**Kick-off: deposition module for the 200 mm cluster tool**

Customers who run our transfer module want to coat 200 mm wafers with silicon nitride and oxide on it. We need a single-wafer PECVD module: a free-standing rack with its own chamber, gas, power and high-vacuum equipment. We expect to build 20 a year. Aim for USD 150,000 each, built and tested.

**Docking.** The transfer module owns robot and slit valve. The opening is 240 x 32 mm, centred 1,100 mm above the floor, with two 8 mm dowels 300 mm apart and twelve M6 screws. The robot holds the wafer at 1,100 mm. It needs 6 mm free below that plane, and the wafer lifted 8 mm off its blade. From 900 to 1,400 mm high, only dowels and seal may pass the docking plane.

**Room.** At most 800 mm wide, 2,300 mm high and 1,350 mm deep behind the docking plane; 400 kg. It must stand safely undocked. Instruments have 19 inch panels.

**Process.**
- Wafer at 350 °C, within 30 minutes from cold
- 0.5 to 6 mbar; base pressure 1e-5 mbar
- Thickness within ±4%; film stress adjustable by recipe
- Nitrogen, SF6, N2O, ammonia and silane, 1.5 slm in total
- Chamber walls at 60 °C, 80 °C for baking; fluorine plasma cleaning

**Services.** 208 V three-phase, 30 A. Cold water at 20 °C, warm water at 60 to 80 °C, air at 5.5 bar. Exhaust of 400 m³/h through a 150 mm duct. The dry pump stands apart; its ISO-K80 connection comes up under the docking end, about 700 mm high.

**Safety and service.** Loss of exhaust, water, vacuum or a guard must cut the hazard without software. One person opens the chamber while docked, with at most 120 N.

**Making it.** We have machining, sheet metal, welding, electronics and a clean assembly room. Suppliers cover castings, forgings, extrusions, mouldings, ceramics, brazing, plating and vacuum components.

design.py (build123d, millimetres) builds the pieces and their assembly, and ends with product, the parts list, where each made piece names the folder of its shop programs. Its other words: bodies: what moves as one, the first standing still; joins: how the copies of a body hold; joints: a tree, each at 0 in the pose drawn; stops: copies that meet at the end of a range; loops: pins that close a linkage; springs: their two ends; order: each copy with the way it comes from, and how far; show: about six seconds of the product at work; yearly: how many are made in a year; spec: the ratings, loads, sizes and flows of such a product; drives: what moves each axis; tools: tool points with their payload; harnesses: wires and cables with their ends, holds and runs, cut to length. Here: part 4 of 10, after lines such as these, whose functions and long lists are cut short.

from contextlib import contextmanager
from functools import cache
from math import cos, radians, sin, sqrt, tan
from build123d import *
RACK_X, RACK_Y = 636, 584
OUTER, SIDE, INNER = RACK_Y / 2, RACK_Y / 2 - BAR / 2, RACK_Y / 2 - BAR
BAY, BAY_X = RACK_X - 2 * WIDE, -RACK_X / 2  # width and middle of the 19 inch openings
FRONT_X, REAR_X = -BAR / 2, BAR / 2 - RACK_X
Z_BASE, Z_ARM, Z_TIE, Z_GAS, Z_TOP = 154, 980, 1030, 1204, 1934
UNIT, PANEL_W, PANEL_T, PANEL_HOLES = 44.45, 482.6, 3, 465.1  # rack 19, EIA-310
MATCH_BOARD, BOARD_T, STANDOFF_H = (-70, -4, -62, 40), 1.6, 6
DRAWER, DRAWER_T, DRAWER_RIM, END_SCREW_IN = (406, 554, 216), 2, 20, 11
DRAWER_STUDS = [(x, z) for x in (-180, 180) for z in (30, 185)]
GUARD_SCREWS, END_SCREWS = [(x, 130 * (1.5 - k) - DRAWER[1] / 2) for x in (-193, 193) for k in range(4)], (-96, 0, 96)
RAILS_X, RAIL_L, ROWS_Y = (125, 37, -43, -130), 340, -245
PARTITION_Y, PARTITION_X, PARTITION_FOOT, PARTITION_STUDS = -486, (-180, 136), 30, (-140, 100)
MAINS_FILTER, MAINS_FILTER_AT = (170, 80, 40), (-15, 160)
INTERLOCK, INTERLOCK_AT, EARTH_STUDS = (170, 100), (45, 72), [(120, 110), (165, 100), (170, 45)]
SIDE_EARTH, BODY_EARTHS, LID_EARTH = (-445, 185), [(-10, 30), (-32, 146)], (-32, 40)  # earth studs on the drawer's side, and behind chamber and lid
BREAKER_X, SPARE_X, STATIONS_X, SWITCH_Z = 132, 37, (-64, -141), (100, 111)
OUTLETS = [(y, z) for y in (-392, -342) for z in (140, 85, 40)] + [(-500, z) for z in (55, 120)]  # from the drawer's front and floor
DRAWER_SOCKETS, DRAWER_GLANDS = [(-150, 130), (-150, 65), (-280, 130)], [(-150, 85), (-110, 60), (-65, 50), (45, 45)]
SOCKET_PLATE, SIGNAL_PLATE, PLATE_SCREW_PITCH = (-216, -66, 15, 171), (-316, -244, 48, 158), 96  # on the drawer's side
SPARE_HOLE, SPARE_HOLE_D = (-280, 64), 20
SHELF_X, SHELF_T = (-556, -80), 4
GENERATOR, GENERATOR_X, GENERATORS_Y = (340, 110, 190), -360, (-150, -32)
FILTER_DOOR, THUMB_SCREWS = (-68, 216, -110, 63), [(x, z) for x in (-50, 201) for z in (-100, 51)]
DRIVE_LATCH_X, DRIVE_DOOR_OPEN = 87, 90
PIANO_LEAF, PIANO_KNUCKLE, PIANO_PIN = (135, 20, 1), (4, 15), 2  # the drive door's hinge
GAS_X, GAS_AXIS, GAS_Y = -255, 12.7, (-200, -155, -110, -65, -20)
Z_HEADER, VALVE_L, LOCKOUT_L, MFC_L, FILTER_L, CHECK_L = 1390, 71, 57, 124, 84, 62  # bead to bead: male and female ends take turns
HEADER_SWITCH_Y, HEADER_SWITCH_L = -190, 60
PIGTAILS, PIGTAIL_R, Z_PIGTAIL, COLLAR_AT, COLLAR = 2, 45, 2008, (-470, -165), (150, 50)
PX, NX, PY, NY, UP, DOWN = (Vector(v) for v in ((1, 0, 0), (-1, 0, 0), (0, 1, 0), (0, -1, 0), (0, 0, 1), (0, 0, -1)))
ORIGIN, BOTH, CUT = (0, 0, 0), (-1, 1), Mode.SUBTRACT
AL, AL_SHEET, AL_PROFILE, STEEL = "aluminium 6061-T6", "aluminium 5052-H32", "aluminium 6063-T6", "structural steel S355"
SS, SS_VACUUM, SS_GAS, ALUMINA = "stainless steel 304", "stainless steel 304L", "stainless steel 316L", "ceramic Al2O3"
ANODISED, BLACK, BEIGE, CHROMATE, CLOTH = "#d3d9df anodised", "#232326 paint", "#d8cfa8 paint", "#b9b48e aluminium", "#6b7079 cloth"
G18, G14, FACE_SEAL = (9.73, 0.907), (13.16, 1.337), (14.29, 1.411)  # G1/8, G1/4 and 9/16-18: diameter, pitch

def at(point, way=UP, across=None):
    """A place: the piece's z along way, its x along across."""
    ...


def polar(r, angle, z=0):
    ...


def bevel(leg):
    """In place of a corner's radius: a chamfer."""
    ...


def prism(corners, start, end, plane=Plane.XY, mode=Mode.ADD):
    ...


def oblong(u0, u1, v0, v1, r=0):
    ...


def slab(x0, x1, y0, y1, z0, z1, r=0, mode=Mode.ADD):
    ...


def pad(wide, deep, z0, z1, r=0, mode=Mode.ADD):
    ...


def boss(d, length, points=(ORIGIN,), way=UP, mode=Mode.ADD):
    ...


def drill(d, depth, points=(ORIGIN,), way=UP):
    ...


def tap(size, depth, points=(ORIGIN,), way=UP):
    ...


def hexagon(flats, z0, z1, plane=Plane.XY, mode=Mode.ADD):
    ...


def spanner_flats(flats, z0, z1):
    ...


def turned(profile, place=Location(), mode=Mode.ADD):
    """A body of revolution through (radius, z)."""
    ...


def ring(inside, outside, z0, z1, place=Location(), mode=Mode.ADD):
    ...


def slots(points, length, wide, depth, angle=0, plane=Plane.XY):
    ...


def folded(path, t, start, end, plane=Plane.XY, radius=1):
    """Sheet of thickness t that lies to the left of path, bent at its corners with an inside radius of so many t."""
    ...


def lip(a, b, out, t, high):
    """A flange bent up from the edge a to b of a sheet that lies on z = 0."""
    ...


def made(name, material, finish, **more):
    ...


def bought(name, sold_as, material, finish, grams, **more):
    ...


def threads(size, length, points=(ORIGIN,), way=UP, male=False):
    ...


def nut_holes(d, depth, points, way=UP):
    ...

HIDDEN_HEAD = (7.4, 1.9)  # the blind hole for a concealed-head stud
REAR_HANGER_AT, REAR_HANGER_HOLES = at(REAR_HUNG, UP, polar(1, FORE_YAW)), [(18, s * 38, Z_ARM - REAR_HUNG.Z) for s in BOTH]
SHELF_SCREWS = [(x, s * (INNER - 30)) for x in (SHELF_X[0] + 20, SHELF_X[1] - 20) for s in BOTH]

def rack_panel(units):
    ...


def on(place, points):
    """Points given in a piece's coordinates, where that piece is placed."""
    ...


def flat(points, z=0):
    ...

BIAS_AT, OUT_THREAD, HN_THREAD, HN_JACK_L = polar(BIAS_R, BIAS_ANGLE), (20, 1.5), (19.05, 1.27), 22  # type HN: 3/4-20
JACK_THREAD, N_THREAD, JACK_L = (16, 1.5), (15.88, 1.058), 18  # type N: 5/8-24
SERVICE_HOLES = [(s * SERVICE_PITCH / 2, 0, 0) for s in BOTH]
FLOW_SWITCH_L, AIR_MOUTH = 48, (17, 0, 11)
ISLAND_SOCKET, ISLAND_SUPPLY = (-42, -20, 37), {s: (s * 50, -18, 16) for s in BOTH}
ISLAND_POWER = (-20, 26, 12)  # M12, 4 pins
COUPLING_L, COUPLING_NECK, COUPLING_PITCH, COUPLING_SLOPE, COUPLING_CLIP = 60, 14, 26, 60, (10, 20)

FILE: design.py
@bought("Coupling clip", "twin snap-in pipe clip for 14, one screw M5", "PA6", "grey plastic", 5)
def make_coupling_clip():
    """Stands on z = 0; the couplings lie along y."""
    long, high = COUPLING_CLIP
    with BuildPart() as clip:
        pad(COUPLING_PITCH + COUPLING_NECK + 4, long, 0, high - 5, 1)
        for s in BOTH:
            x, mouth = s * COUPLING_PITCH / 2, COUPLING_NECK / 2 - 0.5
            drill(COUPLING_NECK, long, [(x, -long / 2, high / 2)], PY)
            prism([(x - mouth, high / 2), (x + mouth, high / 2), (x + mouth, 13), (x + mouth + 3, high), (x - mouth - 3, high), (x - mouth, 13)], -long, long, Plane.XZ, CUT)
        boss(long, 3, way=DOWN)  # reaches into the jacket's eyelet
        drill(5.5, high, [(0, 0, -3)])
        pad(9, long, high - 8, high, mode=CUT)  # for the screw's head
    return clip.part


def flow_switch():
    with BuildPart() as switch:
        boss(G18[0], 6, way=DOWN)
        hexagon(16, 0, 12)
        turned([(0, 12), (9, 12), (9, FLOW_SWITCH_L - 12), (7.5, FLOW_SWITCH_L - 12), (7.5, FLOW_SWITCH_L), (0, FLOW_SWITCH_L)])
        drill(6, FLOW_SWITCH_L + 6, [(0, 0, -6)])
    return switch.part


FLOW_SWITCH = "piston flow switch G1/8 with push-in for 10 mm hose, FKM seals, reed contact 24 V and thermostat in series, opens below {} l/min or above {} C"


@bought("Flow switch", FLOW_SWITCH.format(1.5, 45), "brass", "brass", 70, threads=threads(G18, 6, way=DOWN, male=True))
def make_flow_switch():
    return flow_switch()

@bought("Warm flow switch", FLOW_SWITCH.format(3, 90), "brass", "brass", 70, threads=threads(G18, 6, way=DOWN, male=True))
def make_warm_flow_switch():
    return flow_switch()


def island_port(station, row=0):
    return 11 * station - 27.5, -32, 7 + 11 * row


def valve_island(supplies):
    slab(-50, 50, -32, 14, 0, 25, 2)
    for k in range(6):
        slab(11 * k - 32.5, 11 * k - 22.5, -32, 14, 25, 52, 1)
    boss(12, 12, [ISLAND_SOCKET], DOWN)  # M12, 8 pins
    drill(5.5, 25, SERVICE_HOLES)
    drill(4, 8, [island_port(k, row) for k in range(6) for row in (0, 1)], PY)
    for s in supplies:
        drill(6, 8, [ISLAND_SUPPLY[s]], NX * s)


@bought("Pilot valves", "pneumatic valve island, 6 solenoid valves 5/2, 24 V 1 W each, self-sealing 4 mm push-in, supply 6 mm", "aluminium", "light grey plastic", 420)
def make_pilot_valves():
    with BuildPart() as island:
        valve_island(BOTH)
    return island.part


@bought("Gas pilot valves", "pneumatic valve island, 6 twin solenoid valves 3/2, 24 V 0.5 W each, RS-485, coils fed in two zones by a socket of their own, self-sealing 4 mm push-in, supply 6 mm", "aluminium", "light grey plastic", 430)
def make_gas_pilot_valves():
    with BuildPart() as island:
        valve_island([-1])
        boss(12, 12, [ISLAND_POWER], NY)
    return island.part


LOOP_BOX_H, LOOP_PORTS = 25, [(13 * k - 32.5, -12) for k in range(6)]


@bought("Loop box", "passive distribution box that puts five interlock switches in series, M8 sockets, 24 V", "PBT-GF30", "black plastic", 70)
def make_loop_box():
    with BuildPart() as box:
        slab(-50, 50, -22, 8, 0, LOOP_BOX_H, 4)
        drill(5.5, LOOP_BOX_H, SERVICE_HOLES)
        boss(8, 6, flat(LOOP_PORTS, LOOP_BOX_H))
    return box.part


@bought("Air elbow", "push-in swivel elbow M5, 4 mm hose", "PBT-GF30", "grey plastic", 4, threads=threads(5, 4, way=DOWN, male=True))
def make_air_elbow():
    reach, _, rise = AIR_MOUTH
    with BuildPart() as fitting:
        boss(5, 4, way=DOWN)
        hexagon(8, 0, 5)
        boss(9, rise, [(0, 0, 5)])
        boss(8.6, reach, [(0, 0, rise)], PX)
        drill(2.5, reach, [(0, 0, rise)], PX)
        drill(2, rise + 4, [(0, 0, -4)])
    return fitting.part


# ======== Generators and controller

GENERATOR_FEET = [(s * (GENERATOR[0] / 2 + 11), y) for s in BOTH for y in (-22, 22)]
GENERATOR_JACK, GENERATOR_PORT, GENERATOR_INLET = (GENERATOR[0] / 2 + JACK_L, -25, GENERATOR[2] - 50), (GENERATOR[0] / 2 + 5, 25, GENERATOR[2] - 60), 46
GENERATOR_SYNC = (GENERATOR[0] / 2 + 12, -25, 90)  # BNC: the HF generator's oscillator drives both
GENERATOR_SCREWS = [(GENERATOR_X + u, y + v) for y in GENERATORS_Y for u, v in GENERATOR_FEET]
COUNTERSUNK = (5.5, 11.2)  # ISO 10642 M5
PIPE_HANGER_SCREWS = [(p.X, p.Y) for p in on(REAR_HANGER_AT, REAR_HANGER_HOLES)]


@made("Shelf", AL_SHEET, "aluminium")
def make_shelf():
    def here(points):
        return [(x - BAY_X, y, 0) for x, y in points]

    shank, head = (d / 2 for d in COUNTERSUNK)
    with BuildPart() as shelf:
        pad(SHELF_X[1] - SHELF_X[0], 2 * INNER - 4, 0, SHELF_T, 3)
        drill(6.6, SHELF_T, here(SHELF_SCREWS))
        for p in here(PIPE_HANGER_SCREWS):
            turned([(0, 0), (shank, 0), (shank, SHELF_T + shank - head), (head, SHELF_T), (0, SHELF_T)], Pos(p), CUT)
        nut_holes(5, SHELF_T, here(GENERATOR_SCREWS))
    return shelf.part


def generator():
    long, wide, high = GENERATOR
    with BuildPart() as case:
        pad(long, wide, 0, high, 3)
        pad(long + 40, wide, 0, 4, 3)
        drill(5.5, 4, flat(GENERATOR_FEET))
        drill(92, 3, [(-long / 2, 0, high - 70)], PX)  # fan
        boss(N_THREAD[0], JACK_L, [GENERATOR_JACK], NX)
        boss(9.6, 12, [GENERATOR_SYNC], NX)
        slab(long / 2 - 2, long / 2, -13, 13, GENERATOR_INLET - 9, GENERATOR_INLET + 9, mode=CUT)  # inlet IEC 60320 C14
        x, y, z = GENERATOR_PORT
        slab(long / 2, x, y - 6.5, y + 6.5, z - 20, z + 20)  # D-sub 15
    return case.part


@bought("HF generator", "RF generator 13.56 MHz 600 W, 208 V 1100 W, with fan", "aluminium", "#2b2d33 paint", 7500, threads=threads(N_THREAD, 10, [GENERATOR_JACK], NX, True))
def make_hf_generator():
    return generator()


@bought("Bias generator", "RF generator 13.56 MHz 500 W, phase-locked, 208 V 900 W, with fan", "aluminium", "#2b2d33 paint", 7000, threads=threads(N_THREAD, 10, [GENERATOR_JACK], NX, True))
def make_bias_generator():
    return generator()


def facing(points, z=0):
    """Places on a panel of the +y side, which is drawn from its front."""
    return [(-x, y, z) for x, y in points]


GRILLE, POD = (-183, 35, -52, 52), (-102, 38, -92, -62)
POD_SOCKETS, POD_THREAD = [(-42, -74), (20, -75)], (12, 1)
LOUVRE, LOUVRE_PITCH, LOUVRE_ANGLE, LOUVRE_ROW = (55, 5), 12, 52, 28
COMPUTER_SCREWS = [(x, z) for x in (-52, 200) for z in (-70, 25)]
BEZEL_T, DOOR_SEAT, COMPUTER_PORTS = 8, 5, [(30, depth) for depth in range(50, 201, 25)] + [(-16, 200), (-16, 175)]
COMPUTER_INLET, COMPUTER_DEEP, BACK_PORTS = (-60, 176), 220, [(-196, 22), (-196, -42), (-150, 42), (-150, -5)]
DRIVE_DOOR, DRIVE_MIDDLE = (1 - FILTER_DOOR[0], FILTER_DOOR[1] + 1, *FILTER_DOOR[2:]), sum(FILTER_DOOR[2:]) / 2
DRIVE_PIN = Vector(DRIVE_DOOR[1], DRIVE_MIDDLE, DOOR_SEAT - PIANO_KNUCKLE[0] / 2)
DRIVE_BAY, DRIVE_BAY_DEEP = (75, DRIVE_PIN.X + 3, DRIVE_MIDDLE - 77, DRIVE_MIDDLE + 77), 14
COMPUTER_X = (-208, DRIVE_PIN.X + PIANO_KNUCKLE[0] / 2 - PIANO_LEAF[2])
PIANO_HOLES = [(13, 45 * k) for k in (-1, 0, 1)]  # from the pin, and along it
DRIVE_STUDS = [(DRIVE_PIN.X - u, DRIVE_MIDDLE + v) for u, v in PIANO_HOLES]
PIANO_SCREWS = [(COMPUTER_X[1], DRIVE_MIDDLE + v, DRIVE_PIN.Z - u) for u, v in PIANO_HOLES]
DRIVE_LATCH_THREAD = (16, 1)
DRIVES, DRIVE_BEZEL = [(128, (25.4, 101.6), (4, 91)), (172, (41.3, 146), (16, 130))], 6  # on edge in a 3.5 and a 5.25 inch bay: place, bezel, mouth


@made("Controller panel", AL, BLACK)
def make_controller_panel():
    _, half, z0, z1 = DRIVE_DOOR
    with BuildPart() as panel:
        rack_panel(5)
        pad(2 * half, 5 * UNIT - 0.8, 0, BEZEL_T)
        slab(-half, half, z0 - 1, z1 + 1, DOOR_SEAT, BEZEL_T, mode=CUT)  # both doors lie flush under the header
        for opening in (GRILLE, POD, DRIVE_BAY):
            slab(*opening, 0, DOOR_SEAT, 4, CUT)
        tap(4, DOOR_SEAT, facing(THUMB_SCREWS))
        drill(4.5, DOOR_SEAT, facing(COMPUTER_SCREWS))
        drill(8.5, 2.5, facing(COMPUTER_SCREWS, DOOR_SEAT), DOWN)
    return panel.part


@made("Filter door", AL_SHEET, BLACK)
def make_filter_door():
    x0, x1, z0, z1 = FILTER_DOOR
    wide, reach, slant = LOUVRE[1], (LOUVRE[0] - LOUVRE[1]) / 2, polar(1, LOUVRE_ANGLE)
    with BuildPart() as door:
        slab(-x1, -x0, z0, z1, 0, PANEL_T, 3)
        for k in range(-9, 10):  # the slots at both ends stop at the grille's edge
            x = (GRILLE[0] + GRILLE[1]) / 2 + k * LOUVRE_PITCH
            start, end = max(-reach, (GRILLE[0] + wide / 2 - x) / slant.X), min(reach, (GRILLE[1] - wide / 2 - x) / slant.X)
            slots([Vector(x, s * LOUVRE_ROW) + slant * ((start + end) / 2) for s in BOTH], end - start + wide, wide, PANEL_T, LOUVRE_ANGLE)
        slots([(-134, -80 - 7 * k) for k in range(3)], 26, 3.5, PANEL_T)
        slab(*POD, 0, PANEL_T, 4, CUT)
        drill(4.5, PANEL_T, facing(THUMB_SCREWS))
    return door.part


@made("Drive door", AL_SHEET, BLACK)
def make_drive_door():
    with BuildPart() as door:
        slab(*DRIVE_DOOR, 0, PANEL_T, 3)
        drill(DRIVE_LATCH_THREAD[0] + 0.4, PANEL_T, [(DRIVE_LATCH_X, DRIVE_MIDDLE, 0)])
        drill(*HIDDEN_HEAD, flat(DRIVE_STUDS))
    return door.part


PIANO_HINGE = "piano hinge 40 x 1, pin 2, 135 long, drilled, blackened stainless steel"


def piano_leaf(gaps):
    """Its pin along z, its leaf toward x; gaps counts, from the middle, the knuckles that are the other leaf's."""
    (long, wide, t), (d, pitch) = PIANO_LEAF, PIANO_KNUCKLE
    r = d / 2
    prism([(wide, r), (-r, r, r), (-r, -r, r), (r, -r, r), (r, r - t), (wide, r - t)], -long / 2, long / 2)
    for k in gaps:
        pad(d + 0.6, d + 0.6, (k - 0.5) * pitch - 0.1, (k + 0.5) * pitch + 0.1, mode=CUT)
    drill(4.5, t, [(u, r, v) for u, v in PIANO_HOLES], NY)


@bought("Fixed piano leaf", PIANO_HINGE, SS, "blackened steel", 30)
def make_fixed_piano_leaf():
    with BuildPart() as leaf:
        piano_leaf(range(-3, 4, 2))
        boss(PIANO_PIN, PIANO_LEAF[0], [(0, 0, -PIANO_LEAF[0] / 2)])
    return leaf.part


@bought("Door piano leaf", PIANO_HINGE, SS, "blackened steel", 24)
def make_door_piano_leaf():
    with BuildPart() as leaf:
        piano_leaf(range(-4, 5, 2))
        drill(PIANO_PIN + 0.1, PIANO_LEAF[0], [(0, 0, -PIANO_LEAF[0] / 2)])
    return leaf.part


DRIVE_LATCH = "miniature quarter-turn cam latch, slotted, hole 16, grip 8"
CAM_BEHIND = BEZEL_T + 0.1


@bought("Drive latch housing", DRIVE_LATCH, "zinc", "black paint", 10, threads=threads(DRIVE_LATCH_THREAD, BEZEL_T, way=DOWN, male=True))
def make_drive_latch_housing():
    with BuildPart() as housing:
        turned([(5.05, -BEZEL_T), (8, -BEZEL_T), (8, 0), (9.5, 0), (9.5, 2.5, 1), (5.05, 2.5)])
    return housing.part


@bought("Drive latch nut", DRIVE_LATCH, "zinc", "chrome", 3, threads=threads(DRIVE_LATCH_THREAD, 3, [(0, 0, -PANEL_T)], DOWN))
def make_drive_latch_nut():
    with BuildPart() as nut:
        hexagon(19, -PANEL_T - 3, -PANEL_T)
        tap(DRIVE_LATCH_THREAD, BEZEL_T, way=DOWN)
    return nut.part


@bought("Drive latch insert", DRIVE_LATCH, "zinc", "black paint", 7)
def make_drive_latch_insert():
    with BuildPart() as insert:
        turned([(0, -CAM_BEHIND), (5, -CAM_BEHIND), (5, 2.6), (7, 2.6), (7, 4.5, 0.5), (0, 4.5)])
        pad(11, 1.6, 2.8, 4.5, mode=CUT)
    return insert.part


@bought("Drive latch cam", DRIVE_LATCH, "mild steel S235", "zinc steel", 4)
def make_drive_latch_cam():
    with BuildPart() as cam:
        slab(-6, 18, -6, 6, -CAM_BEHIND - 2, -CAM_BEHIND, 4)
    return cam.part


@bought("Air filter", "filter mat 217 x 103 x 5", "foam", "#55534c plastic", 6)
def make_air_filter():
    with BuildPart() as mat:
        slab(*GRILLE, 0, DOOR_SEAT, 4)
    return mat.part


@bought("Thumb screw", "knurled panel screw M4 x 7.5, head 14", SS, "stainless", 8, threads=threads(4, 7.5, way=DOWN, male=True))
def make_thumb_screw():
    with BuildPart() as screw:
        turned([(0, -7.5), (2, -7.5), (2, 0), (7, 0), (7, 3), (5, 3), (5, 9, 1), (0, 9)])
        slab(-0.5, 0.5, -6, 6, 7.5, 9, mode=CUT)
    return screw.part


COMPUTER = "industrial computer with two drives, pressure and heater cards and a field supply of 24 V 10 A fused port by port, 208 V 450 W, with fan"
COMPUTER_THREADS = threads(4, 8, facing(COMPUTER_SCREWS), DOWN) + threads(POD_THREAD, DOOR_SEAT, flat(POD_SOCKETS, DOOR_SEAT), DOWN) + threads(4, 6, PIANO_SCREWS, NX)


def drive_bezel(x, size, mouth):
    (wide, long), y, face = size, DRIVE_MIDDLE, DRIVE_BEZEL - DRIVE_BAY_DEEP
    slab(x - wide / 2, x + wide / 2, y - long / 2, y + long / 2, -DRIVE_BAY_DEEP, face, 1)
    slab(x - mouth[0], x, y - mouth[1] / 2, y + mouth[1] / 2, face - 2, face, mode=CUT)
    slab(x + 4, x + 9, y + long / 2 - 26, y + long / 2 - 12, face, face + 3, 1)  # eject button


@bought("Computer", COMPUTER, "steel DC01", "#1c1c1e paint", 7500, threads=COMPUTER_THREADS)
def make_computer():
    (x0, x1), low = COMPUTER_X, Z_ARM + SHELF_T - (Z_ARM + Z_GAS) / 2
    with BuildPart() as case:
        slab(x0, x1, low + 4, 70, -COMPUTER_DEEP, 0, 2)
        for s in BOTH:
            slab(s * 170, s * 200, low, low + 4, -COMPUTER_DEEP, 0)  # skids
        slab(DRIVE_BAY[0] - 10, DRIVE_BAY[1] - 10, *DRIVE_BAY[2:], -DRIVE_BAY_DEEP, 0, 4, CUT)
        for drive in DRIVES:
            drive_bezel(*drive)
        slab(POD[0] + 0.5, POD[1] - 0.5, POD[2] + 0.5, POD[3] - 0.5, 0, DOOR_SEAT, 4)
        slab(-70, -60, -82, -68, 0, BEZEL_T, 1)  # power switch
        boss(3, BEZEL_T - 1, [(-25, z, 0) for z in (-69, -76, -83)])  # lamps
        for z, depth in COMPUTER_PORTS:
            slab(x0 - 5, x0, z - 20, z + 20, -depth - 6.5, 6.5 - depth)  # D-sub 15
        for x, z in BACK_PORTS:
            slab(x - 6.5, x + 6.5, z - 20, z + 20, -COMPUTER_DEEP - 5, -COMPUTER_DEEP)
        z, depth = COMPUTER_INLET
        slab(x0, x0 + 2, z - 13, z + 13, -depth - 9, 9 - depth, mode=CUT)  # inlet IEC 60320 C14
        tap(4, 8, facing(COMPUTER_SCREWS), DOWN)
        tap(4, 6, PIANO_SCREWS, NX)
        tap(POD_THREAD, DOOR_SEAT, flat(POD_SOCKETS))
    return case.part


@bought("Computer socket", COMPUTER, "brass", "chrome", 7, threads=threads(POD_THREAD, 4, way=DOWN, male=True))
def make_computer_socket():
    with BuildPart() as socket:
        ring(11, 16, 0, 4)
        boss(POD_THREAD[0], 4, way=DOWN)
    return socket.part


# ======== Power drawer: its front on y = 0, its floor on z = 0

DRAWER_MIDDLE = 5 * UNIT / 2 + 0.6
BREAKER, STATION, OUTLET_D, SOCKET = (46, 104), (30, 66), 28, (50, 20)
OUTLET_FLATS = 24  # a double-D cut-out keeps each outlet from turning
RAIL_STUDS = [(x, ROWS_Y + s * (RAIL_L / 2 - 10), 0) for x in RAILS_X for s in BOTH]
FOOT_STUDS = [(x, PARTITION_Y - PARTITION_FOOT + 7, 0) for x in PARTITION_STUDS]
MAINS_FILTER_SCREWS = [(s * 75, 0, 0) for s in BOTH]
INTERLOCK_SCREWS = [(s * (INTERLOCK[0] / 2 - 5), u * (INTERLOCK[1] / 2 - 5)) for s in BOTH for u in BOTH]
INTERLOCK_PLUGS = {"J1": (64, 32), "J2": (29, 32), "J3": (-11, 32), "J4": (-46, 32), "J5": (-70, 32), "J6": (5, 14)}
EARTH_COLLAR = 4
OUTLET_KINDS = ["Outlet"] * 2 + ["Platen outlet"] + ["Outlet"] * 3 + ["Jacket outlet", "Outlet"]

RAIL_DEVICES = {  # along the rail, across it, high, front across, shoulders high; the terminals on each shoulder
    "Contactor": (45, 85, 110, 51, 78, "L1 L1b L2 L2b L3 L3b 21 A1", "T1 T1b T2 T2b T3 T3b 22 A2"),  # b: a pole's second clamp
    "Branch breaker": (35.6, 85, 68, 45, 44, "1 3", "2 4"),
    "Heater breaker": (35.6, 85, 68, 45, 44, "1 3", "2 4"),
    "Cord terminals": (18.6, 47.7, 42, 33, 31.5, "L N PE", "1 2 3"),
    "Earth block": (31, 47.7, 42, 33, 31.5, "1 2 3 4 5", "6 7 8 9 10"),
    "Terminal block": (49.6, 47.7, 42, 33, 31.5, "1 2 3 4 5 6 7 8", "11 12 13 14 15 16 17 18"),
    "Heater relay": (45, 90, 105, 60, 85, "1 2", "A1 A2"),
    "Safety relay": (45, 100, 115, 80, 95, "S11 S12 S21 S22 13", "S33 S34 14 A1 A2"),
    "Power supply": (110, 100, 120, 90, 110, "L N PE", "P1 P2 M1 M2"),
    "End stop": (9, 44, 35, 20, 28, "1", "2"),
}


def terminal_row(names, middle, pitch, out=UP, row=PX):
    """The way in which the wires leave, and the place of each terminal."""
    names = names.split()
    return out, {name: Vector(middle) + row * (pitch * (k - (len(names) - 1) / 2)) for k, name in enumerate(names)}


TERMINALS = {
    **{
        name: [terminal_row(names, (0, s * (across + front) / 4, shoulder), min(wide / len(names.split()), 17.8)) for s, names in zip(BOTH, sides)]
        for name, (wide, across, _, front, shoulder, *sides) in RAIL_DEVICES.items()
    },
    "Mains filter": [terminal_row(names, (s * MAINS_FILTER[0] / 2, 0, MAINS_FILTER[2] / 2), 11, PX * s, PY) for s, names in zip(BOTH, ("L1 L2 L3", "T1 T2 T3"))],
    "Main breaker": [terminal_row(names, (0, s * 28, -55), 14, DOWN) for s, names in zip(BOTH, ("T1 T2 T3", "L1 L2 L3"))],
    "Pump station": [terminal_row("11 12 14", (0, 20, -45), 8, DOWN)],  # stop opens 11 to 12, start closes 12 to 14
    **{name: [terminal_row("L N PE", (0, 0, -18), 7, DOWN)] for name in OUTLET_KINDS},
    "Multipole socket": [terminal_row("1 2 3 4 5 6 7 8 9 10 11 12", (0, 0, -16), 4, DOWN)],
    "Earth stud": [terminal_row("1", (0, 0, EARTH_COLLAR), 0, PX)],
}


def terminal_holes(name, d=4):
    for out, pins in TERMINALS[name]:
        drill(d, 4, list(pins.values()), -out)


def plate_screws(plate):
    y0, y1, z0, z1 = plate
    return [(y, (z0 + z1 + s * PLATE_SCREW_PITCH) / 2) for y in (y0 + 6, y1 - 6) for s in BOTH]


def socket_opening(y, z, spare=0):
    wide, high = (size / 2 + spare for size in SOCKET)
    return oblong(y - wide, y + wide, z - high, z + high, spare)


@made("Drawer chassis", AL_SHEET, CHROMATE)
def make_drawer_chassis():
    x, (_, deep, high), t = DRAWER[0] / 2, DRAWER, DRAWER_T
    with BuildPart() as chassis:
        folded([(DRAWER_RIM - x, high), (-x, high), (-x, 0), (x, 0), (x, high), (x - DRAWER_RIM, high)], t, 0, deep, Plane.XZ)
        drill(4, t, RAIL_STUDS + FOOT_STUDS)
        nut_holes(4, t, flat(GUARD_SCREWS, high), DOWN)
        with BuildSketch(mode=Mode.PRIVATE) as double_d:
            Circle(OUTLET_D / 2)
            Rectangle(OUTLET_D + 2, OUTLET_FLATS, mode=Mode.INTERSECT)
        with BuildSketch(Plane.YZ.offset(x)):
            with Locations(*OUTLETS):
                add(double_d.sketch)
        extrude(amount=-t, mode=CUT)
        for socket in DRAWER_SOCKETS:
            prism(socket_opening(*socket, 4), x - t, x, Plane.YZ, CUT)
        drill(SPARE_HOLE_D + 6, t, [(x, *SPARE_HOLE)], NX)
        drill(6.6, t, [(x, *SIDE_EARTH)], NX)
        nut_holes(3, t, [(x, y, z) for y, z in plate_screws(SOCKET_PLATE) + plate_screws(SIGNAL_PLATE)], NX)
    return chassis.part


def connector_plate(plate, sockets):
    slab(*plate, 0, DRAWER_T, 2)
    for socket in sockets:
        prism(socket_opening(*socket), 0, DRAWER_T, mode=CUT)
    drill(3.4, DRAWER_T, flat(plate_screws(plate)))


@made("Socket plate", AL_SHEET, "#f4f4f2 paint")
def make_socket_plate():
    with BuildPart() as plate:
        connector_plate(SOCKET_PLATE, DRAWER_SOCKETS[:2])
    return plate.part


@made("Signal plate", AL_SHEET, "#9096a4 paint")
def make_signal_plate():
    with BuildPart() as plate:
        connector_plate(SIGNAL_PLATE, DRAWER_SOCKETS[2:])
        drill(SPARE_HOLE_D, DRAWER_T, flat([SPARE_HOLE]))
    return plate.part


@bought("Hole plug", "snap-in blanking plug for a hole of 20 in sheet of 2", "PA6 V0", "black plastic", 2)
def make_hole_plug():
    r = SPARE_HOLE_D / 2
    with BuildPart() as plug:
        turned([(0, 0), (r - 1.5, 0), (r - 1.5, -8), (r - 0.6, -8), (r + 0.4, -DRAWER_T), (r - 0.1, -DRAWER_T), (r - 0.1, 0), (r + 2, 0), (r + 2, 1.6, 1), (0, 1.6)])
    return plug.part


def drawer_end():
    x, high, t = DRAWER[0] / 2 - DRAWER_T, DRAWER[2], DRAWER_T
    prism([(-x, t, t), (x, t, t), (x, high - 2 * t), (-x, high - 2 * t)], 0, t)
    lip((DRAWER_RIM - 1 - x, high - 2 * t, 0), (x + 1 - DRAWER_RIM, high - 2 * t, 0), PY, t, DRAWER_RIM)
    nut_holes(4, t, [(u, high, END_SCREW_IN) for u in END_SCREWS], NY)


@made("Drawer front", AL_SHEET, CHROMATE)
def make_drawer_front():
    with BuildPart() as wall:
        drawer_end()
        slab(-165, 165, 36, 166, 0, DRAWER_T, 5, CUT)
        drill(4.5, DRAWER_T, flat(DRAWER_STUDS))
    return wall.part


@made("Drawer back", AL_SHEET, CHROMATE)
def make_drawer_back():
    with BuildPart() as wall:
        drawer_end()
        drill(20.3, DRAWER_T, facing(DRAWER_GLANDS))
        drill(6.6, DRAWER_T, facing(EARTH_STUDS))
    return wall.part


@made("Drawer partition", AL_SHEET, CHROMATE)
def make_drawer_partition():
    """Its front face on z = 0 carries the interlock board and the looms, its back the mains filter."""
    (x0, x1), t = PARTITION_X, DRAWER_T
    low, top = 3 * t, DRAWER[2] - 3 * t
    with BuildPart() as wall:
        slab(x0, x1, low, top, 0, t)
        lip((x0, top, 0), (x1, top, 0), PY, t, 16)
        lip((x0, low, 0), (x1, low, 0), NY, t, PARTITION_FOOT)
        slab(x0 + 12, -48, 25, 122, 0, t, 10, CUT)  # for the cords
        drill(4.5, t, on(Pos(MAINS_FILTER_AT), MAINS_FILTER_SCREWS))
        drill(4.5, t, [(x, t, PARTITION_Y - y) for x, y, _ in FOOT_STUDS], PY)
        nut_holes(3, t, on(Pos(INTERLOCK_AT), flat(INTERLOCK_SCREWS)))
    return wall.part


@bought("Mains filter", "three-phase mains filter 3 x 30 A 250 V", "aluminium", "aluminium", 900, threads=threads(4, 8, MAINS_FILTER_SCREWS))
def make_mains_filter():
    long, high, deep = MAINS_FILTER
    with BuildPart() as case:
        pad(long - 8, high, 0, deep, 2)
        pad(long, 38, 10, deep - 10)
        drill(4, 8, MAINS_FILTER_SCREWS)
        terminal_holes("Mains filter", 5)
    return case.part


@made("Interlock board", "FR4", "green plastic")
def make_interlock_board():
    """A relay and a lamp each for water, lid, vacuum, RF covers, door, exhaust, header and running pump, and a latching relay for each pump."""
    with BuildPart() as board:
        pad(*INTERLOCK, 0, BOARD_T, 2)
        drill(3.2, BOARD_T, flat(INTERLOCK_SCREWS))
    return board.part


@bought("Earth stud", "earth terminal M6 with toothed collar, washer and nut", "brass", "brass", 14, threads=threads(6, 10, way=DOWN, male=True))
def make_earth_stud():
    with BuildPart() as terminal:
        boss(6, 24, [(0, 0, -10)])
        hexagon(13, 0, EARTH_COLLAR)
        boss(12, 1.6, [(0, 0, EARTH_COLLAR + 1)])
        hexagon(10, EARTH_COLLAR + 2.6, EARTH_COLLAR + 7.8)
    return terminal.part


@made("Drawer panel", AL_SHEET, BLACK)
def make_drawer_panel():
    with BuildPart() as panel:
        rack_panel(5)
        drill(*HIDDEN_HEAD, facing([(x, z - DRAWER_MIDDLE) for x, z in DRAWER_STUDS]))
        for places, (wide, high), z in (((BREAKER_X, SPARE_X), BREAKER, SWITCH_Z[0]), (STATIONS_X, STATION, SWITCH_Z[1])):
            for x in places:
                slab(-x - wide / 2, wide / 2 - x, z - DRAWER_MIDDLE - high / 2, z - DRAWER_MIDDLE + high / 2, 0, PANEL_T, mode=CUT)
    return panel.part


RIM_SCREWS = [GUARD_SCREWS[k] for k in (0, 3, 4, 7)]


@made("Touch guard", "PC", "clear")
def make_touch_guard():
    with BuildPart() as guard:
        pad(DRAWER[0] - 4, DRAWER[1] - 6, 0, 2, 4)
        drill(4.5, 2, [(x, y + DRAWER[1] / 2, 0) for x, y in RIM_SCREWS])
        slots([(RAILS_X[3], 14 * k) for k in range(-8, 9)], 60, 5, 2)
        slots([(RAILS_X[1], ROWS_Y + DRAWER[1] / 2)], 290, 56, 2, 90)  # a hand reaches the breakers, whose terminals are finger-safe
    return guard.part


def snap_in(size, deep, bezel, t):
    """A panel unit's case behind z = 0, its bezel in front, and a barb at each side for a panel of t."""
    wide, high = size
    pad(wide - 0.2, high - 0.2, -deep, 0)
    pad(wide + 8, high + 10, 0, bezel, 2)
    for s in BOTH:
        prism([(s * (wide / 2 - 1), -t), (s * (wide / 2 + 0.4), -t), (s * (wide / 2 - 1), -t - 6)], -5, 5, Plane.XZ)


@bought("Main breaker", "panel circuit breaker 3-pole 30 A 240 V, guarded rocker, lockable off by a padlock, snap-in", "PA6 V0", "black plastic", 330)
def make_main_breaker():
    with BuildPart() as breaker:
        snap_in(BREAKER, 55, 9, PANEL_T)
        pad(38, 94, 1, 9, 2, CUT)
        prism([(-22, 1), (22, 1), (22, 7), (0, 3), (-22, 3)], -12, 12, Plane.YZ)
        drill(4.5, BREAKER[0] + 8, [(-BREAKER[0] / 2 - 4, -16, 5.5)], PX)  # a shackle across the guard holds the rocker off
        terminal_holes("Main breaker", 5)
    return breaker.part


@bought("Spare cover", "blanking cover for a panel breaker, snap-in", "PA6 V0", "#38383a plastic", 25)
def make_spare_cover():
    with BuildPart() as cover:
        snap_in(BREAKER, 10, 5, PANEL_T)
    return cover.part


PUMP_STATION = "twin push button, start and stop, 1 NO + 1 NC, 24 V, snap-in"


@bought("Pump station", PUMP_STATION, "PA6 V0", "grey plastic", 60)
def make_pump_station():
    with BuildPart() as station:
        snap_in(STATION, 45, 8, PANEL_T)
        terminal_holes("Pump station")
    return station.part


@bought("Start key", PUMP_STATION, "PA6", "#2f7a55 plastic", 4)
def make_start_key():
    with BuildPart() as key:
        slab(-14, 14, -10, 26, 8, 12, 2)
    return key.part


@bought("Stop key", PUMP_STATION, "PA6", "red plastic", 3)
def make_stop_key():
    with BuildPart() as key:
        slab(-14, 14, -34, -12, 8, 14, 2)
    return key.part


PIN_CODES = {"A": 135, "B": 105, "C": 75}  # from the earth pin to either live pin: a plug fits one way, and its own kind only


def coded_pins(code, z=0):
    return [polar(7, 90 + k * PIN_CODES[code], z) for k in (-1, 0, 1)]


def outlet(code):
    r = OUTLET_D / 2
    with BuildPart() as part:
        turned([(0, -18), (r - 1, -18), (r - 1, -8), (r + 0.4, -DRAWER_T), (r - 0.1, -DRAWER_T), (r - 0.1, 0), (r + 3, 0), (r + 3, 4, 1), (0, 4)])
        spanner_flats(OUTLET_FLATS - 0.2, -18, 0)
        drill(4, 10, coded_pins(code, 4), DOWN)
        terminal_holes("Outlet")
    return part.part


@bought("Outlet", "round panel outlet 250 V 15 A, polarised, code A, snap-in for a double-D cut-out 28 x 24", "PA6 V0", "black plastic", 22)
def make_outlet():
    return outlet("A")


@bought("Platen outlet", "round panel outlet 250 V 15 A, polarised, code B, snap-in for a double-D cut-out 28 x 24", "PA6 V0", "black plastic", 22)
def make_platen_outlet():
    return outlet("B")


@bought("Jacket outlet", "round panel outlet 250 V 15 A, polarised, code C, snap-in for a double-D cut-out 28 x 24", "PA6 V0", "black plastic", 22)
def make_jacket_outlet():
    return outlet("C")


@bought("Multipole socket", "rectangular panel socket, 15 pins, 600 V 9 A, snap-in", "PA6 V0", "#d9d2b8 plastic", 20)
def make_multipole_socket():
    with BuildPart() as socket:
        snap_in(SOCKET, 16, 6, DRAWER_T)
        drill(4, 5, [(9 * i, 6.5 * j, 6) for i in range(-2, 3) for j in (-1, 0, 1)], DOWN)
    return socket.part


@bought("Multipole plug", "rectangular cable plug, 15 pins, 600 V 9 A, with strain relief", "PA6 V0", "#4a4640 plastic", 22)
def make_multipole_plug():
    with BuildPart() as plug:
        prism([(-25, 0), (25, 0), (25, 14), (9, 26), (-9, 26), (-25, 14)], -10, 10, Plane.XZ)
        boss(4.04, 4.5, [(9 * i, 6.5 * j, 0) for i in range(-2, 3) for j in (-1, 0, 1)], DOWN)
    return plug.part


@bought("Dock plug", "round cable plug, 14 pins, 24 V, with dust cap", "PA6 V0", "#58a8b0 plastic", 45)
def make_dock_plug():
    with BuildPart() as plug:
        turned([(0, 0), (7, 0), (16, -20), (19, -22), (19, -52, 3), (0, -52)])
    return plug.part


def cord_plug(code):
    with BuildPart() as plug:
        turned([(0, 0), (17, 0), (17, 32, 3), (8, 48), (0, 48)])
        boss(4.04, 9, coded_pins(code), DOWN)
    return plug.part


@bought("Pump plug", "round cable plug 250 V 15 A, polarised, code A", "PA6 V0", "white plastic", 40)
def make_pump_plug():
    return cord_plug("A")


@bought("Heater plug", "round cable plug 250 V 15 A, polarised, code B", "PA6 V0", "yellow plastic", 40)
def make_heater_plug():
    return cord_plug("B")


@bought("Jacket plug", "round cable plug 250 V 15 A, polarised, code C", "PA6 V0", "white plastic", 40)
def make_jacket_plug():
    return cord_plug("C")


def cable_gland(cable_d):
    with BuildPart() as gland:
        boss(20, 8, way=DOWN)
        hexagon(24, 0, 5)
        turned([(0, 5), (11, 5), (11, 24, 3), (0, 24)])
        drill(cable_d, 32, [(0, 0, -8)])
    return gland.part


@bought("Cable gland", "cable gland M20 x 1.5 for cables of 5 to 9, nickel-plated brass", "brass", "chrome", 60, threads=threads(OUT_THREAD, 8, way=DOWN, male=True))
def make_cable_gland():
    return cable_gland(7)


@bought("Mains gland", "cable gland M20 x 1.5 for cables of 10 to 14, nickel-plated brass", "brass", "chrome", 45, threads=threads(OUT_THREAD, 8, way=DOWN, male=True))
def make_mains_gland():
    return cable_gland(13.4)


@bought("Gland nut", "lock nut M20 x 1.5 for a cable gland", "brass", "chrome", 6, threads=threads(OUT_THREAD, 4))
def make_gland_nut():
    with BuildPart() as nut:
        hexagon(24, 0, 4)
        drill(20, 4)
    return nut.part


@bought("DIN rail", "top-hat rail 35 x 7.5, 340 long", "galvanised steel DX51D", "zinc steel", 115)
def make_din_rail():
    half = [(13.5, 0), (13.5, 6.5), (17.5, 6.5), (17.5, 7.5), (12.5, 7.5), (12.5, 1)]
    with BuildPart() as part:
        prism(half + [(-u, v) for u, v in half[::-1]], -RAIL_L / 2, RAIL_L / 2, Plane.YZ)
        drill(4.5, 1, [(s * (RAIL_L / 2 - 10), 0, 0) for s in BOTH])
    return part.part


def rail_device(name):
    """Clips over a 35 mm rail that runs along x, with its face on z = 0."""
    wide, across, high, front, shoulder, *_ = RAIL_DEVICES[name]
    with BuildPart() as device:
        pad(wide, across, -5.5, shoulder)
        pad(wide, front, 0, high)
        pad(wide, 32, -5.5, 0, mode=CUT)
        pad(wide, 35.1, -1.05, 0, mode=CUT)
        terminal_holes(name, 5 if name == "Contactor" else 4)
        if name.endswith("breaker"):
            slab(4 - wide / 2, wide / 2 - 4, 2, 9, high, high + 8, 1)  # toggle
        if name == "Heater breaker":
            boss(8, 2, [(0, -12, high)])  # test key
    return device.part


@bought("Contactor", "contactor 3-pole 40 A, two clamps a pole, one NC mirror contact, coil 24 V DC 6 W", "PA6-GF30 V0", "black plastic", 600)
def make_contactor():
    return rail_device("Contactor")


@bought("Branch breaker", "circuit breaker 2-pole C10 400 V", "PA6-GF30 V0", "#34363c plastic", 200)
def make_branch_breaker():
    return rail_device("Branch breaker")


@bought("Heater breaker", "circuit breaker 2-pole C10 240 V with 30 mA earth-fault trip (RCBO)", "PA6-GF30 V0", "#34363c plastic", 220)
def make_heater_breaker():
    return rail_device("Heater breaker")


@bought("Terminal block", "rail terminals 4 mm2 32 A, block of eight", "PA6-GF30 V0", "light grey plastic", 70)
def make_terminal_block():
    return rail_device("Terminal block")


@bought("Safety relay", "two-channel safety relay with monitored manual reset, 24 V DC, top screw terminals", "PA6-GF30 V0", "yellow plastic", 193)
def make_safety_relay():
    return rail_device("Safety relay")


@bought("Cord terminals", "rail terminals 4 mm2 32 A, block of three", "PA6-GF30 V0", "light grey plastic", 27)
def make_cord_terminals():
    return rail_device("Cord terminals")


@bought("Earth block", "rail earth terminals 6 mm2, block of five, joined by the rail", "PA6-GF30 V0", "#c9c23a plastic", 75)
def make_earth_block():
    return rail_device("Earth block")


@bought("Heater relay", "solid state relay 20 A 240 V with heat sink, for rail", "PA6-GF30 V0", "#34363c plastic", 320)
def make_heater_relay():
    return rail_device("Heater relay")


@bought("Power supply", "rail power supply 24 V 10 A 240 W", "aluminium", "grey paint", 1000)
def make_power_supply():
    return rail_device("Power supply")


@bought("End stop", "end clamp for a 35 mm rail, with its screw", "PA6", "grey plastic", 10)
def make_end_stop():
    return rail_device("End stop")


# ======== Gas box

DECK_T, GAS_PLATE_T, GAS_PLATE_FOOT, CARRIER_T = 1.5, 6, 45, 3
GAS_PLATE_X = GAS_X + CARRIER_T
DECK_SCREWS = [(BAY_X + x, s * SIDE) for x in (-170, 170) for s in BOTH]
GAS_PLATE_Y, GAS_PLATE_WINDOWS = (-240, 130), [(55, 112, 1470, 1895), (-215, 10, 1670, 1760), (-80, 60, 1268, 1362)]  # the exhaust sweeps both sides through them
GAS_PLATE_SCREWS = [(GAS_PLATE_X + 33, y) for y in (GAS_PLATE_Y[0] + 20, GAS_PLATE_Y[1] - 20)]
GAS_MIDDLE, LINE_X, NIPPLE_L, LONG_GLAND_L, GLAND_SOCKET = GAS_Y[2], GAS_X - GAS_AXIS, 26, 43, 2
HEADER_REACH = GAS_AXIS + LONG_GLAND_L - GLAND_SOCKET  # from its gallery to the beads of its glands
Z_FINAL_VALVE, Z_OUT_VALVE = (Z_HEADER + s * (HEADER_REACH + VALVE_L / 2) for s in BOTH)
Z_MFC = Z_OUT_VALVE + (VALVE_L + MFC_L) / 2
Z_FILTER = Z_MFC + (MFC_L + FILTER_L) / 2
Z_CHECK = Z_FILTER + (FILTER_L + CHECK_L) / 2
Z_IN_VALVE = Z_CHECK + (CHECK_L + LOCKOUT_L) / 2
Z_GLAND, GLAND_L, PIGTAIL_DROP = Z_IN_VALVE + LOCKOUT_L / 2, 28, 14
VALVE_FEET, MFC_FEET, HEADER_FEET = [(-9, -9, 0), (9, 9, 0)], [(-34.5, -9, 0), (34.5, 9, 0)], [(0, -104, 0), (0, 104, 0)]
OUTLET_Y, Z_OUTLET, OUTLET_END, TUBE_R, VALVE_H = -132.5, 1186, 3, 15, 72
TUBE_CLAMP_SCREW, STUB_PROUD, EXHAUST_PROBE = (FRONT_X, OUTLET_Y + 12), 40, (25, 45)  # the probe reaches so far below and above the roof
GROMMET_HOLE, FLOOR_HOLES = 24, [(-300 - 35 * k, 45) for k in range(4)] + [(-335, 150)]  # air, pilot bus, flow controllers, switches, pilot supply
EXHAUST_SWITCH, EXHAUST_SCREWS = (-540, -60), [(0, s * 20, 0) for s in BOTH]
DOOR_SWITCH_Z, DOOR_MAGNET_Y = 1320, 15 - INNER
Z_OUTLET_GLAND, GAS_TUBE = Z_FINAL_VALVE - VALVE_L / 2, (6, 1)
PIGTAIL_PATH = (Z_PIGTAIL - Z_GLAND - GLAND_L, PIGTAIL_R, 180, PIGTAIL_DROP)  # straight, radius, angle, straight
OUTLET_PATH = (Z_OUTLET_GLAND - GLAND_L - Z_OUTLET - TUBE_R, TUBE_R, 90, OUTLET_END - LINE_X - TUBE_R)


def on_gas_plate(y, z):
    return at((GAS_X, y, z), NX, UP)


STICK_FEET = [(x + Z_OUT_VALVE - Z_MFC, y, 0) for x, y, _ in VALVE_FEET]
STICK_SCREWS, LOCKOUT_SCREWS, FINAL_SCREWS = ([(s * x, s * y, 0) for s in BOTH] for x, y in ((70, 15), (30, -15), (0, 26)))
STICKS_AT, LOCKOUTS_AT = ([on_gas_plate(y, z) for y in GAS_Y] for z in (Z_MFC, Z_IN_VALVE))
FINAL_AT = on_gas_plate(OUTLET_Y, Z_FINAL_VALVE)
VALVE_SCREWS = [p for place in STICKS_AT for p in on(place, STICK_FEET)] + on(FINAL_AT, VALVE_FEET)
MFC_SCREWS = [p for place in STICKS_AT for p in on(place, MFC_FEET)]

CARRIER_SCREWS = [p for places, fixings in ((STICKS_AT, STICK_SCREWS), (LOCKOUTS_AT, LOCKOUT_SCREWS), ([FINAL_AT], FINAL_SCREWS)) for place in places for p in on(place, fixings)]
HEADER_SCREWS = on(on_gas_plate(GAS_MIDDLE, Z_HEADER), HEADER_FEET)
GAS_PILOT_AT = on_gas_plate(105, Z_HEADER) * Pos(0, 0, -CARRIER_T)


@made("Gas box floor", SS, "stainless")
def make_gas_box_floor():
    with BuildPart() as floor:
        slab(26 - RACK_X / 2, RACK_X / 2 - 4, 1 - INNER, INNER - 1, 0, DECK_T, 2)
        pad(420, 2 * SIDE + 20, 0, DECK_T, 2)
        drill(6.6, DECK_T, [(x - BAY_X, y, 0) for x, y in [*DECK_SCREWS, TUBE_CLAMP_SCREW]])
        drill(5.5, DECK_T, [(x - BAY_X, y, 0) for x, y in GAS_PLATE_SCREWS])
        drill(GROMMET_HOLE, DECK_T, [(x - BAY_X, y, 0) for x, y in [(LINE_X, OUTLET_Y), *FLOOR_HOLES]])
        drill(4.5, DECK_T, on(Pos(EXHAUST_SWITCH) * Pos(-BAY_X, 0), [ORIGIN, *EXHAUST_SCREWS]))  # the middle one lets the switch feel the room
    return floor.part


@made("Roof", SS, "stainless")
def make_roof():
    with BuildPart() as roof:
        pad(RACK_X - 8, RACK_Y - 8, 0, DECK_T, 3)
        drill(6.6, DECK_T, [(x - BAY_X, y, 0) for x, y in DECK_SCREWS])
        drill(5.5, DECK_T, [(x - BAY_X, y, 0) for x, y in GAS_PLATE_SCREWS])
        drill(GROMMET_HOLE, DECK_T, [(LINE_X - BAY_X, y, 0) for y in GAS_Y])
        drill(COLLAR[0] - 2 * DECK_T, DECK_T, [(COLLAR_AT[0] - BAY_X, COLLAR_AT[1], 0)])
    return roof.part


@made("Exhaust collar", SS, "stainless")
def make_exhaust_collar():
    with BuildPart() as collar:
        ring(COLLAR[0] - 2 * DECK_T, COLLAR[0], 0, COLLAR[1])
    return collar.part


PROBE_AT = Vector(*COLLAR_AT, Z_TOP) + NY * ((COLLAR[0] - GAS_TUBE[0]) / 2 - DECK_T)


@made("Exhaust probe", SS_GAS, "stainless")
def make_exhaust_probe():
    """Opens in the collar's throat, where 400 m3/h draw 57 Pa; the box itself has 18."""
    with BuildPart() as tube:
        ring(GAS_TUBE[0] - 2 * GAS_TUBE[1], GAS_TUBE[0], -EXHAUST_PROBE[0], EXHAUST_PROBE[1])
    return tube.part


@bought("Grommet", "split grommet for a hole of 24 in sheet of 1.5, bore 6", "rubber EPDM", "black rubber", 3)
def make_grommet():
    r = GROMMET_HOLE / 2
    with BuildPart() as grommet:
        turned([(3.1, -1.5), (r + 0.6, -1.5), (r + 0.6, 0), (r, 0), (r, DECK_T), (r + 3, DECK_T), (r + 3, DECK_T + 2, 1), (3.1, DECK_T + 2)])
    return grommet.part


@bought("Exhaust switch", "differential pressure switch 20 to 200 Pa, set to 40, contact 24 V, one port in its base and one for a hose", "PBT-GF30", "grey plastic", 90, threads=threads(4, 8, EXHAUST_SCREWS))
def make_exhaust_switch():
    with BuildPart() as switch:
        turned([(0, 10), (2, 10), (2, 0), (30, 0), (30, 22, 2), (22, 22), (22, 40, 3), (0, 40)])
        drill(4, 8, EXHAUST_SCREWS)
        ring(4, 6, 40, 52)
    return switch.part


@made("Gas plate", AL_SHEET, "aluminium")
def make_gas_plate():
    high, corner = Z_TOP - Z_GAS, Vector(GAS_X, GAS_MIDDLE, Z_GAS)
    with BuildPart() as plate:
        folded([(GAS_PLATE_FOOT, high), (0, high), (0, 0), (GAS_PLATE_FOOT, 0)], GAS_PLATE_T, GAS_MIDDLE - GAS_PLATE_Y[1], GAS_MIDDLE - GAS_PLATE_Y[0], Plane.XZ, 1.5)
        drill(5.5, GAS_PLATE_T, [p - corner for p in HEADER_SCREWS], PX)
        drill(14, GAS_PLATE_T, [p - corner for p in VALVE_SCREWS + MFC_SCREWS], PX)  # room for the heads behind the carriers
        tap(4, GAS_PLATE_T, [p - corner for p in CARRIER_SCREWS], PX)
        tap(5, GAS_PLATE_T, [p - corner for p in on(GAS_PILOT_AT * Pos(0, 0, CARRIER_T), SERVICE_HOLES)], PX)
        tap(5, high, [(x - GAS_PLATE_X, y - GAS_MIDDLE, 0) for x, y in GAS_PLATE_SCREWS])
        for y0, y1, z0, z1 in GAS_PLATE_WINDOWS:
            prism(oblong(y0 - GAS_MIDDLE, y1 - GAS_MIDDLE, z0 - Z_GAS, z1 - Z_GAS, 10), 0, GAS_PLATE_T, Plane.YZ, CUT)
    return plate.part


def carrier(below, above, wide, fixings):
    """Lies below z = 0; two screws on the door's side hold it, in slots that take up the line's length."""
    slab(-below, above, -wide / 2, wide / 2, -CARRIER_T, 0, 3)
    slots(fixings, 7.5, 4.5, -CARRIER_T)


@made("Stick carrier", AL_SHEET, "aluminium")
def make_stick_carrier():
    with BuildPart() as strip:
        carrier(Z_MFC - Z_OUT_VALVE + 17.5, 80, 42, STICK_SCREWS)
        drill(5.5, CARRIER_T, STICK_FEET, DOWN)
        drill(4.5, CARRIER_T, MFC_FEET, DOWN)
    return strip.part


@made("Valve carrier", AL_SHEET, "aluminium")
def make_valve_carrier():
    with BuildPart() as strip:
        carrier(17.5, 17.5, 66, FINAL_SCREWS)
        drill(5.5, CARRIER_T, VALVE_FEET, DOWN)
    return strip.part


@made("Gas header", SS_GAS, "stainless")
def make_gas_header():
    inlets = [(GAS_AXIS, y - GAS_MIDDLE, GAS_AXIS) for y in GAS_Y]
    with BuildPart() as header:
        pad(2 * GAS_AXIS, 250, -CARRIER_T, 2 * GAS_AXIS - CARRIER_T)
        drill(5.5, 220, [(0, 125, GAS_AXIS)], NY)
        tap(G18, 12, [(0, 125, GAS_AXIS)], NY)
        for ports, way in ((inlets, NX), ([(-GAS_AXIS, y - GAS_MIDDLE, GAS_AXIS) for y in (OUTLET_Y, HEADER_SWITCH_Y)], PX)):
            drill(4.5, GAS_AXIS, ports, way)
            drill(GAS_TUBE[0] + 0.1, GLAND_SOCKET, ports, way)
        tap(5, 9.5, on(Pos(0, 0, -CARRIER_T), HEADER_FEET))
    return header.part


def male_end(point, out, length):
    """Face seal 1/4 male, its bead at point."""
    r = FACE_SEAL[0] / 2
    turned([(2.3, 0.4), (3.4, 0.4), (3.75, 0), (4.1, 0), (4.45, 0.4), (6.1, 0.4), (6.1, 4.8), (r, 4.8), (r, 13), (6, 13), (6, length), (2.3, length)], at(point, -out))


def female_end(point, out, length):
    """Face seal 1/4 gland in its rotating nut, its bead at point."""
    plane = Plane(at(point, out))
    boss(9, length, [point], -out)
    hexagon(19.05, -8.6, 12, plane)
    drill(FACE_SEAL[0], 12, [point], out)


def end_threads(length, female=()):
    def end(s):
        return threads(FACE_SEAL, 12, [(s * length / 2, 0, GAS_AXIS)], PX * s) if s in female else threads(FACE_SEAL, 8.2, [(s * (length / 2 - 4.8), 0, GAS_AXIS)], NX * s, True)

    return end(-1) + end(1)


def in_line(length, body, female=()):
    """Both ends of a unit, and its bore; the gas runs toward -x."""
    for s in BOTH:
        (female_end if s in female else male_end)((s * length / 2, 0, GAS_AXIS), PX * s, (length - body) / 2 + 1)
    drill(4.6, length, [(-length / 2, 0, GAS_AXIS)], PX)


@bought("Gas nipple", "face seal 1/4 male connector, G1/8 with O-ring", SS_GAS, "stainless", 30, threads=threads(G18, 6, way=DOWN, male=True) + threads(FACE_SEAL, 8.2, [(0, 0, NIPPLE_L - 4.8)], DOWN, True))
def make_gas_nipple():
    with BuildPart() as nipple:
        boss(G18[0], 6, way=DOWN)
        hexagon(16, 0, NIPPLE_L - 15.7)
        male_end((0, 0, NIPPLE_L), UP, 17)
        drill(4.6, NIPPLE_L + 6, [(0, 0, -6)])
    return nipple.part


@bought("Check valve", "all-welded gas check valve, opens at 0.1 bar, 62 long, female face seals 1/4 with two gaskets", SS_GAS, "stainless", 105, threads=end_threads(CHECK_L, BOTH))
def make_check_valve():
    with BuildPart() as valve:
        turned([(0, -12), (11, -12, bevel(3)), (11, 12, bevel(1)), (0, 12)], at(UP * GAS_AXIS, PX))
        in_line(CHECK_L, 24, BOTH)
    return valve.part


@bought("Header switch", "absolute pressure switch, female face seal 1/4 with gasket, 316L diaphragm, opens above 500 mbar, bears 10 bar, contact 24 V on an M8 plug", SS_GAS, "stainless", 150, threads=threads(FACE_SEAL, 12, way=DOWN))
def make_header_switch():
    with BuildPart() as switch:
        hexagon(19.05, -12, 8.6)
        turned([(0, 0), (4.5, 0), (4.5, 22), (13, 22), (13, HEADER_SWITCH_L, 2), (0, HEADER_SWITCH_L)])
        boss(8, 6, [UP * HEADER_SWITCH_L])
        drill(FACE_SEAL[0], 12, way=DOWN)
        drill(4.6, 26)
    return switch.part


VALVE_THREADS = threads(5, 5, [(0, 0, VALVE_H)], DOWN)


def diaphragm_valve(length, female=()):
    pad(28.5, 28.5, 0, 24)
    turned([(0, 24), (13, 24), (13, 33), (9, 33), (9, 39), (17, 39), (17, VALVE_H, 2), (0, VALVE_H)])
    in_line(length, 28.5, female)
    drill(5, 5, [(0, 0, VALVE_H)], DOWN)


@bought("Gas valve", "gas diaphragm valve 1/4 female face seal with two gaskets, air to open, axis 12.7", SS_GAS, "stainless", 285, threads=VALVE_THREADS + threads(5, 6, VALVE_FEET) + end_threads(VALVE_L, BOTH))
def make_gas_valve():
    with BuildPart() as valve:
        diaphragm_valve(VALVE_L, BOTH)
        drill(5, 6, VALVE_FEET)
    return valve.part


@bought("Lockout valve", "gas diaphragm valve 1/4 face seal, air to open, with a manual shut-off lever for a padlock and a mounting plate, axis 12.7", SS_GAS, "stainless", 335, threads=VALVE_THREADS + end_threads(LOCKOUT_L))
def make_lockout_valve():
    """First in its stick. It stays on the plate, shut on the supply, when the rest comes out."""
    with BuildPart() as valve:
        carrier(40, 40, 42, LOCKOUT_SCREWS)
        diaphragm_valve(LOCKOUT_L)
        prism(oblong(12, 35, 56, 70, 3), -2, 2, Plane.XZ.rotated((0, 0, 45)))
        drill(7, 4, [polar(27, 45, 63) + polar(2, -45)], polar(1, 135))
    return valve.part


@bought("Flow controller", "mass flow controller 1/4 face seal, 0.1 to 2 slm, 28.5 wide, 24 V 5 W", SS_GAS, "grey paint", 736, threads=end_threads(MFC_L) + threads(4, 6, MFC_FEET))
def make_flow_controller():
    with BuildPart() as controller:
        pad(80, 28.5, 0, 29)
        pad(78, 27.5, 29, 122, 3)
        pad(31, 12.5, 122, 128)
        in_line(MFC_L, 80)
        drill(4, 6, MFC_FEET)
    return controller.part


@bought("Gas filter", "point-of-use gas filter 3 nm, 84 long, face seal 1/4, male in, female out with gasket", SS_GAS, "stainless", 135, threads=end_threads(FILTER_L, [-1]))
def make_gas_filter():
    with BuildPart() as can:
        boss(21, 40, [(-20, 0, GAS_AXIS)], PX)
        in_line(FILTER_L, 40, [-1])
    return can.part


@bought("Female gland", "face seal gland and nut 1/4, tube 6, 28 long, with gasket", SS_GAS, "stainless", 38, threads=threads(FACE_SEAL, 12, way=DOWN))
def make_female_gland():
    with BuildPart() as gland:
        hexagon(19.05, -12, 8.6)
        boss(GAS_TUBE[0], GLAND_L)
        drill(FACE_SEAL[0], 12, way=DOWN)
        drill(4.6, GLAND_L)
    return gland.part
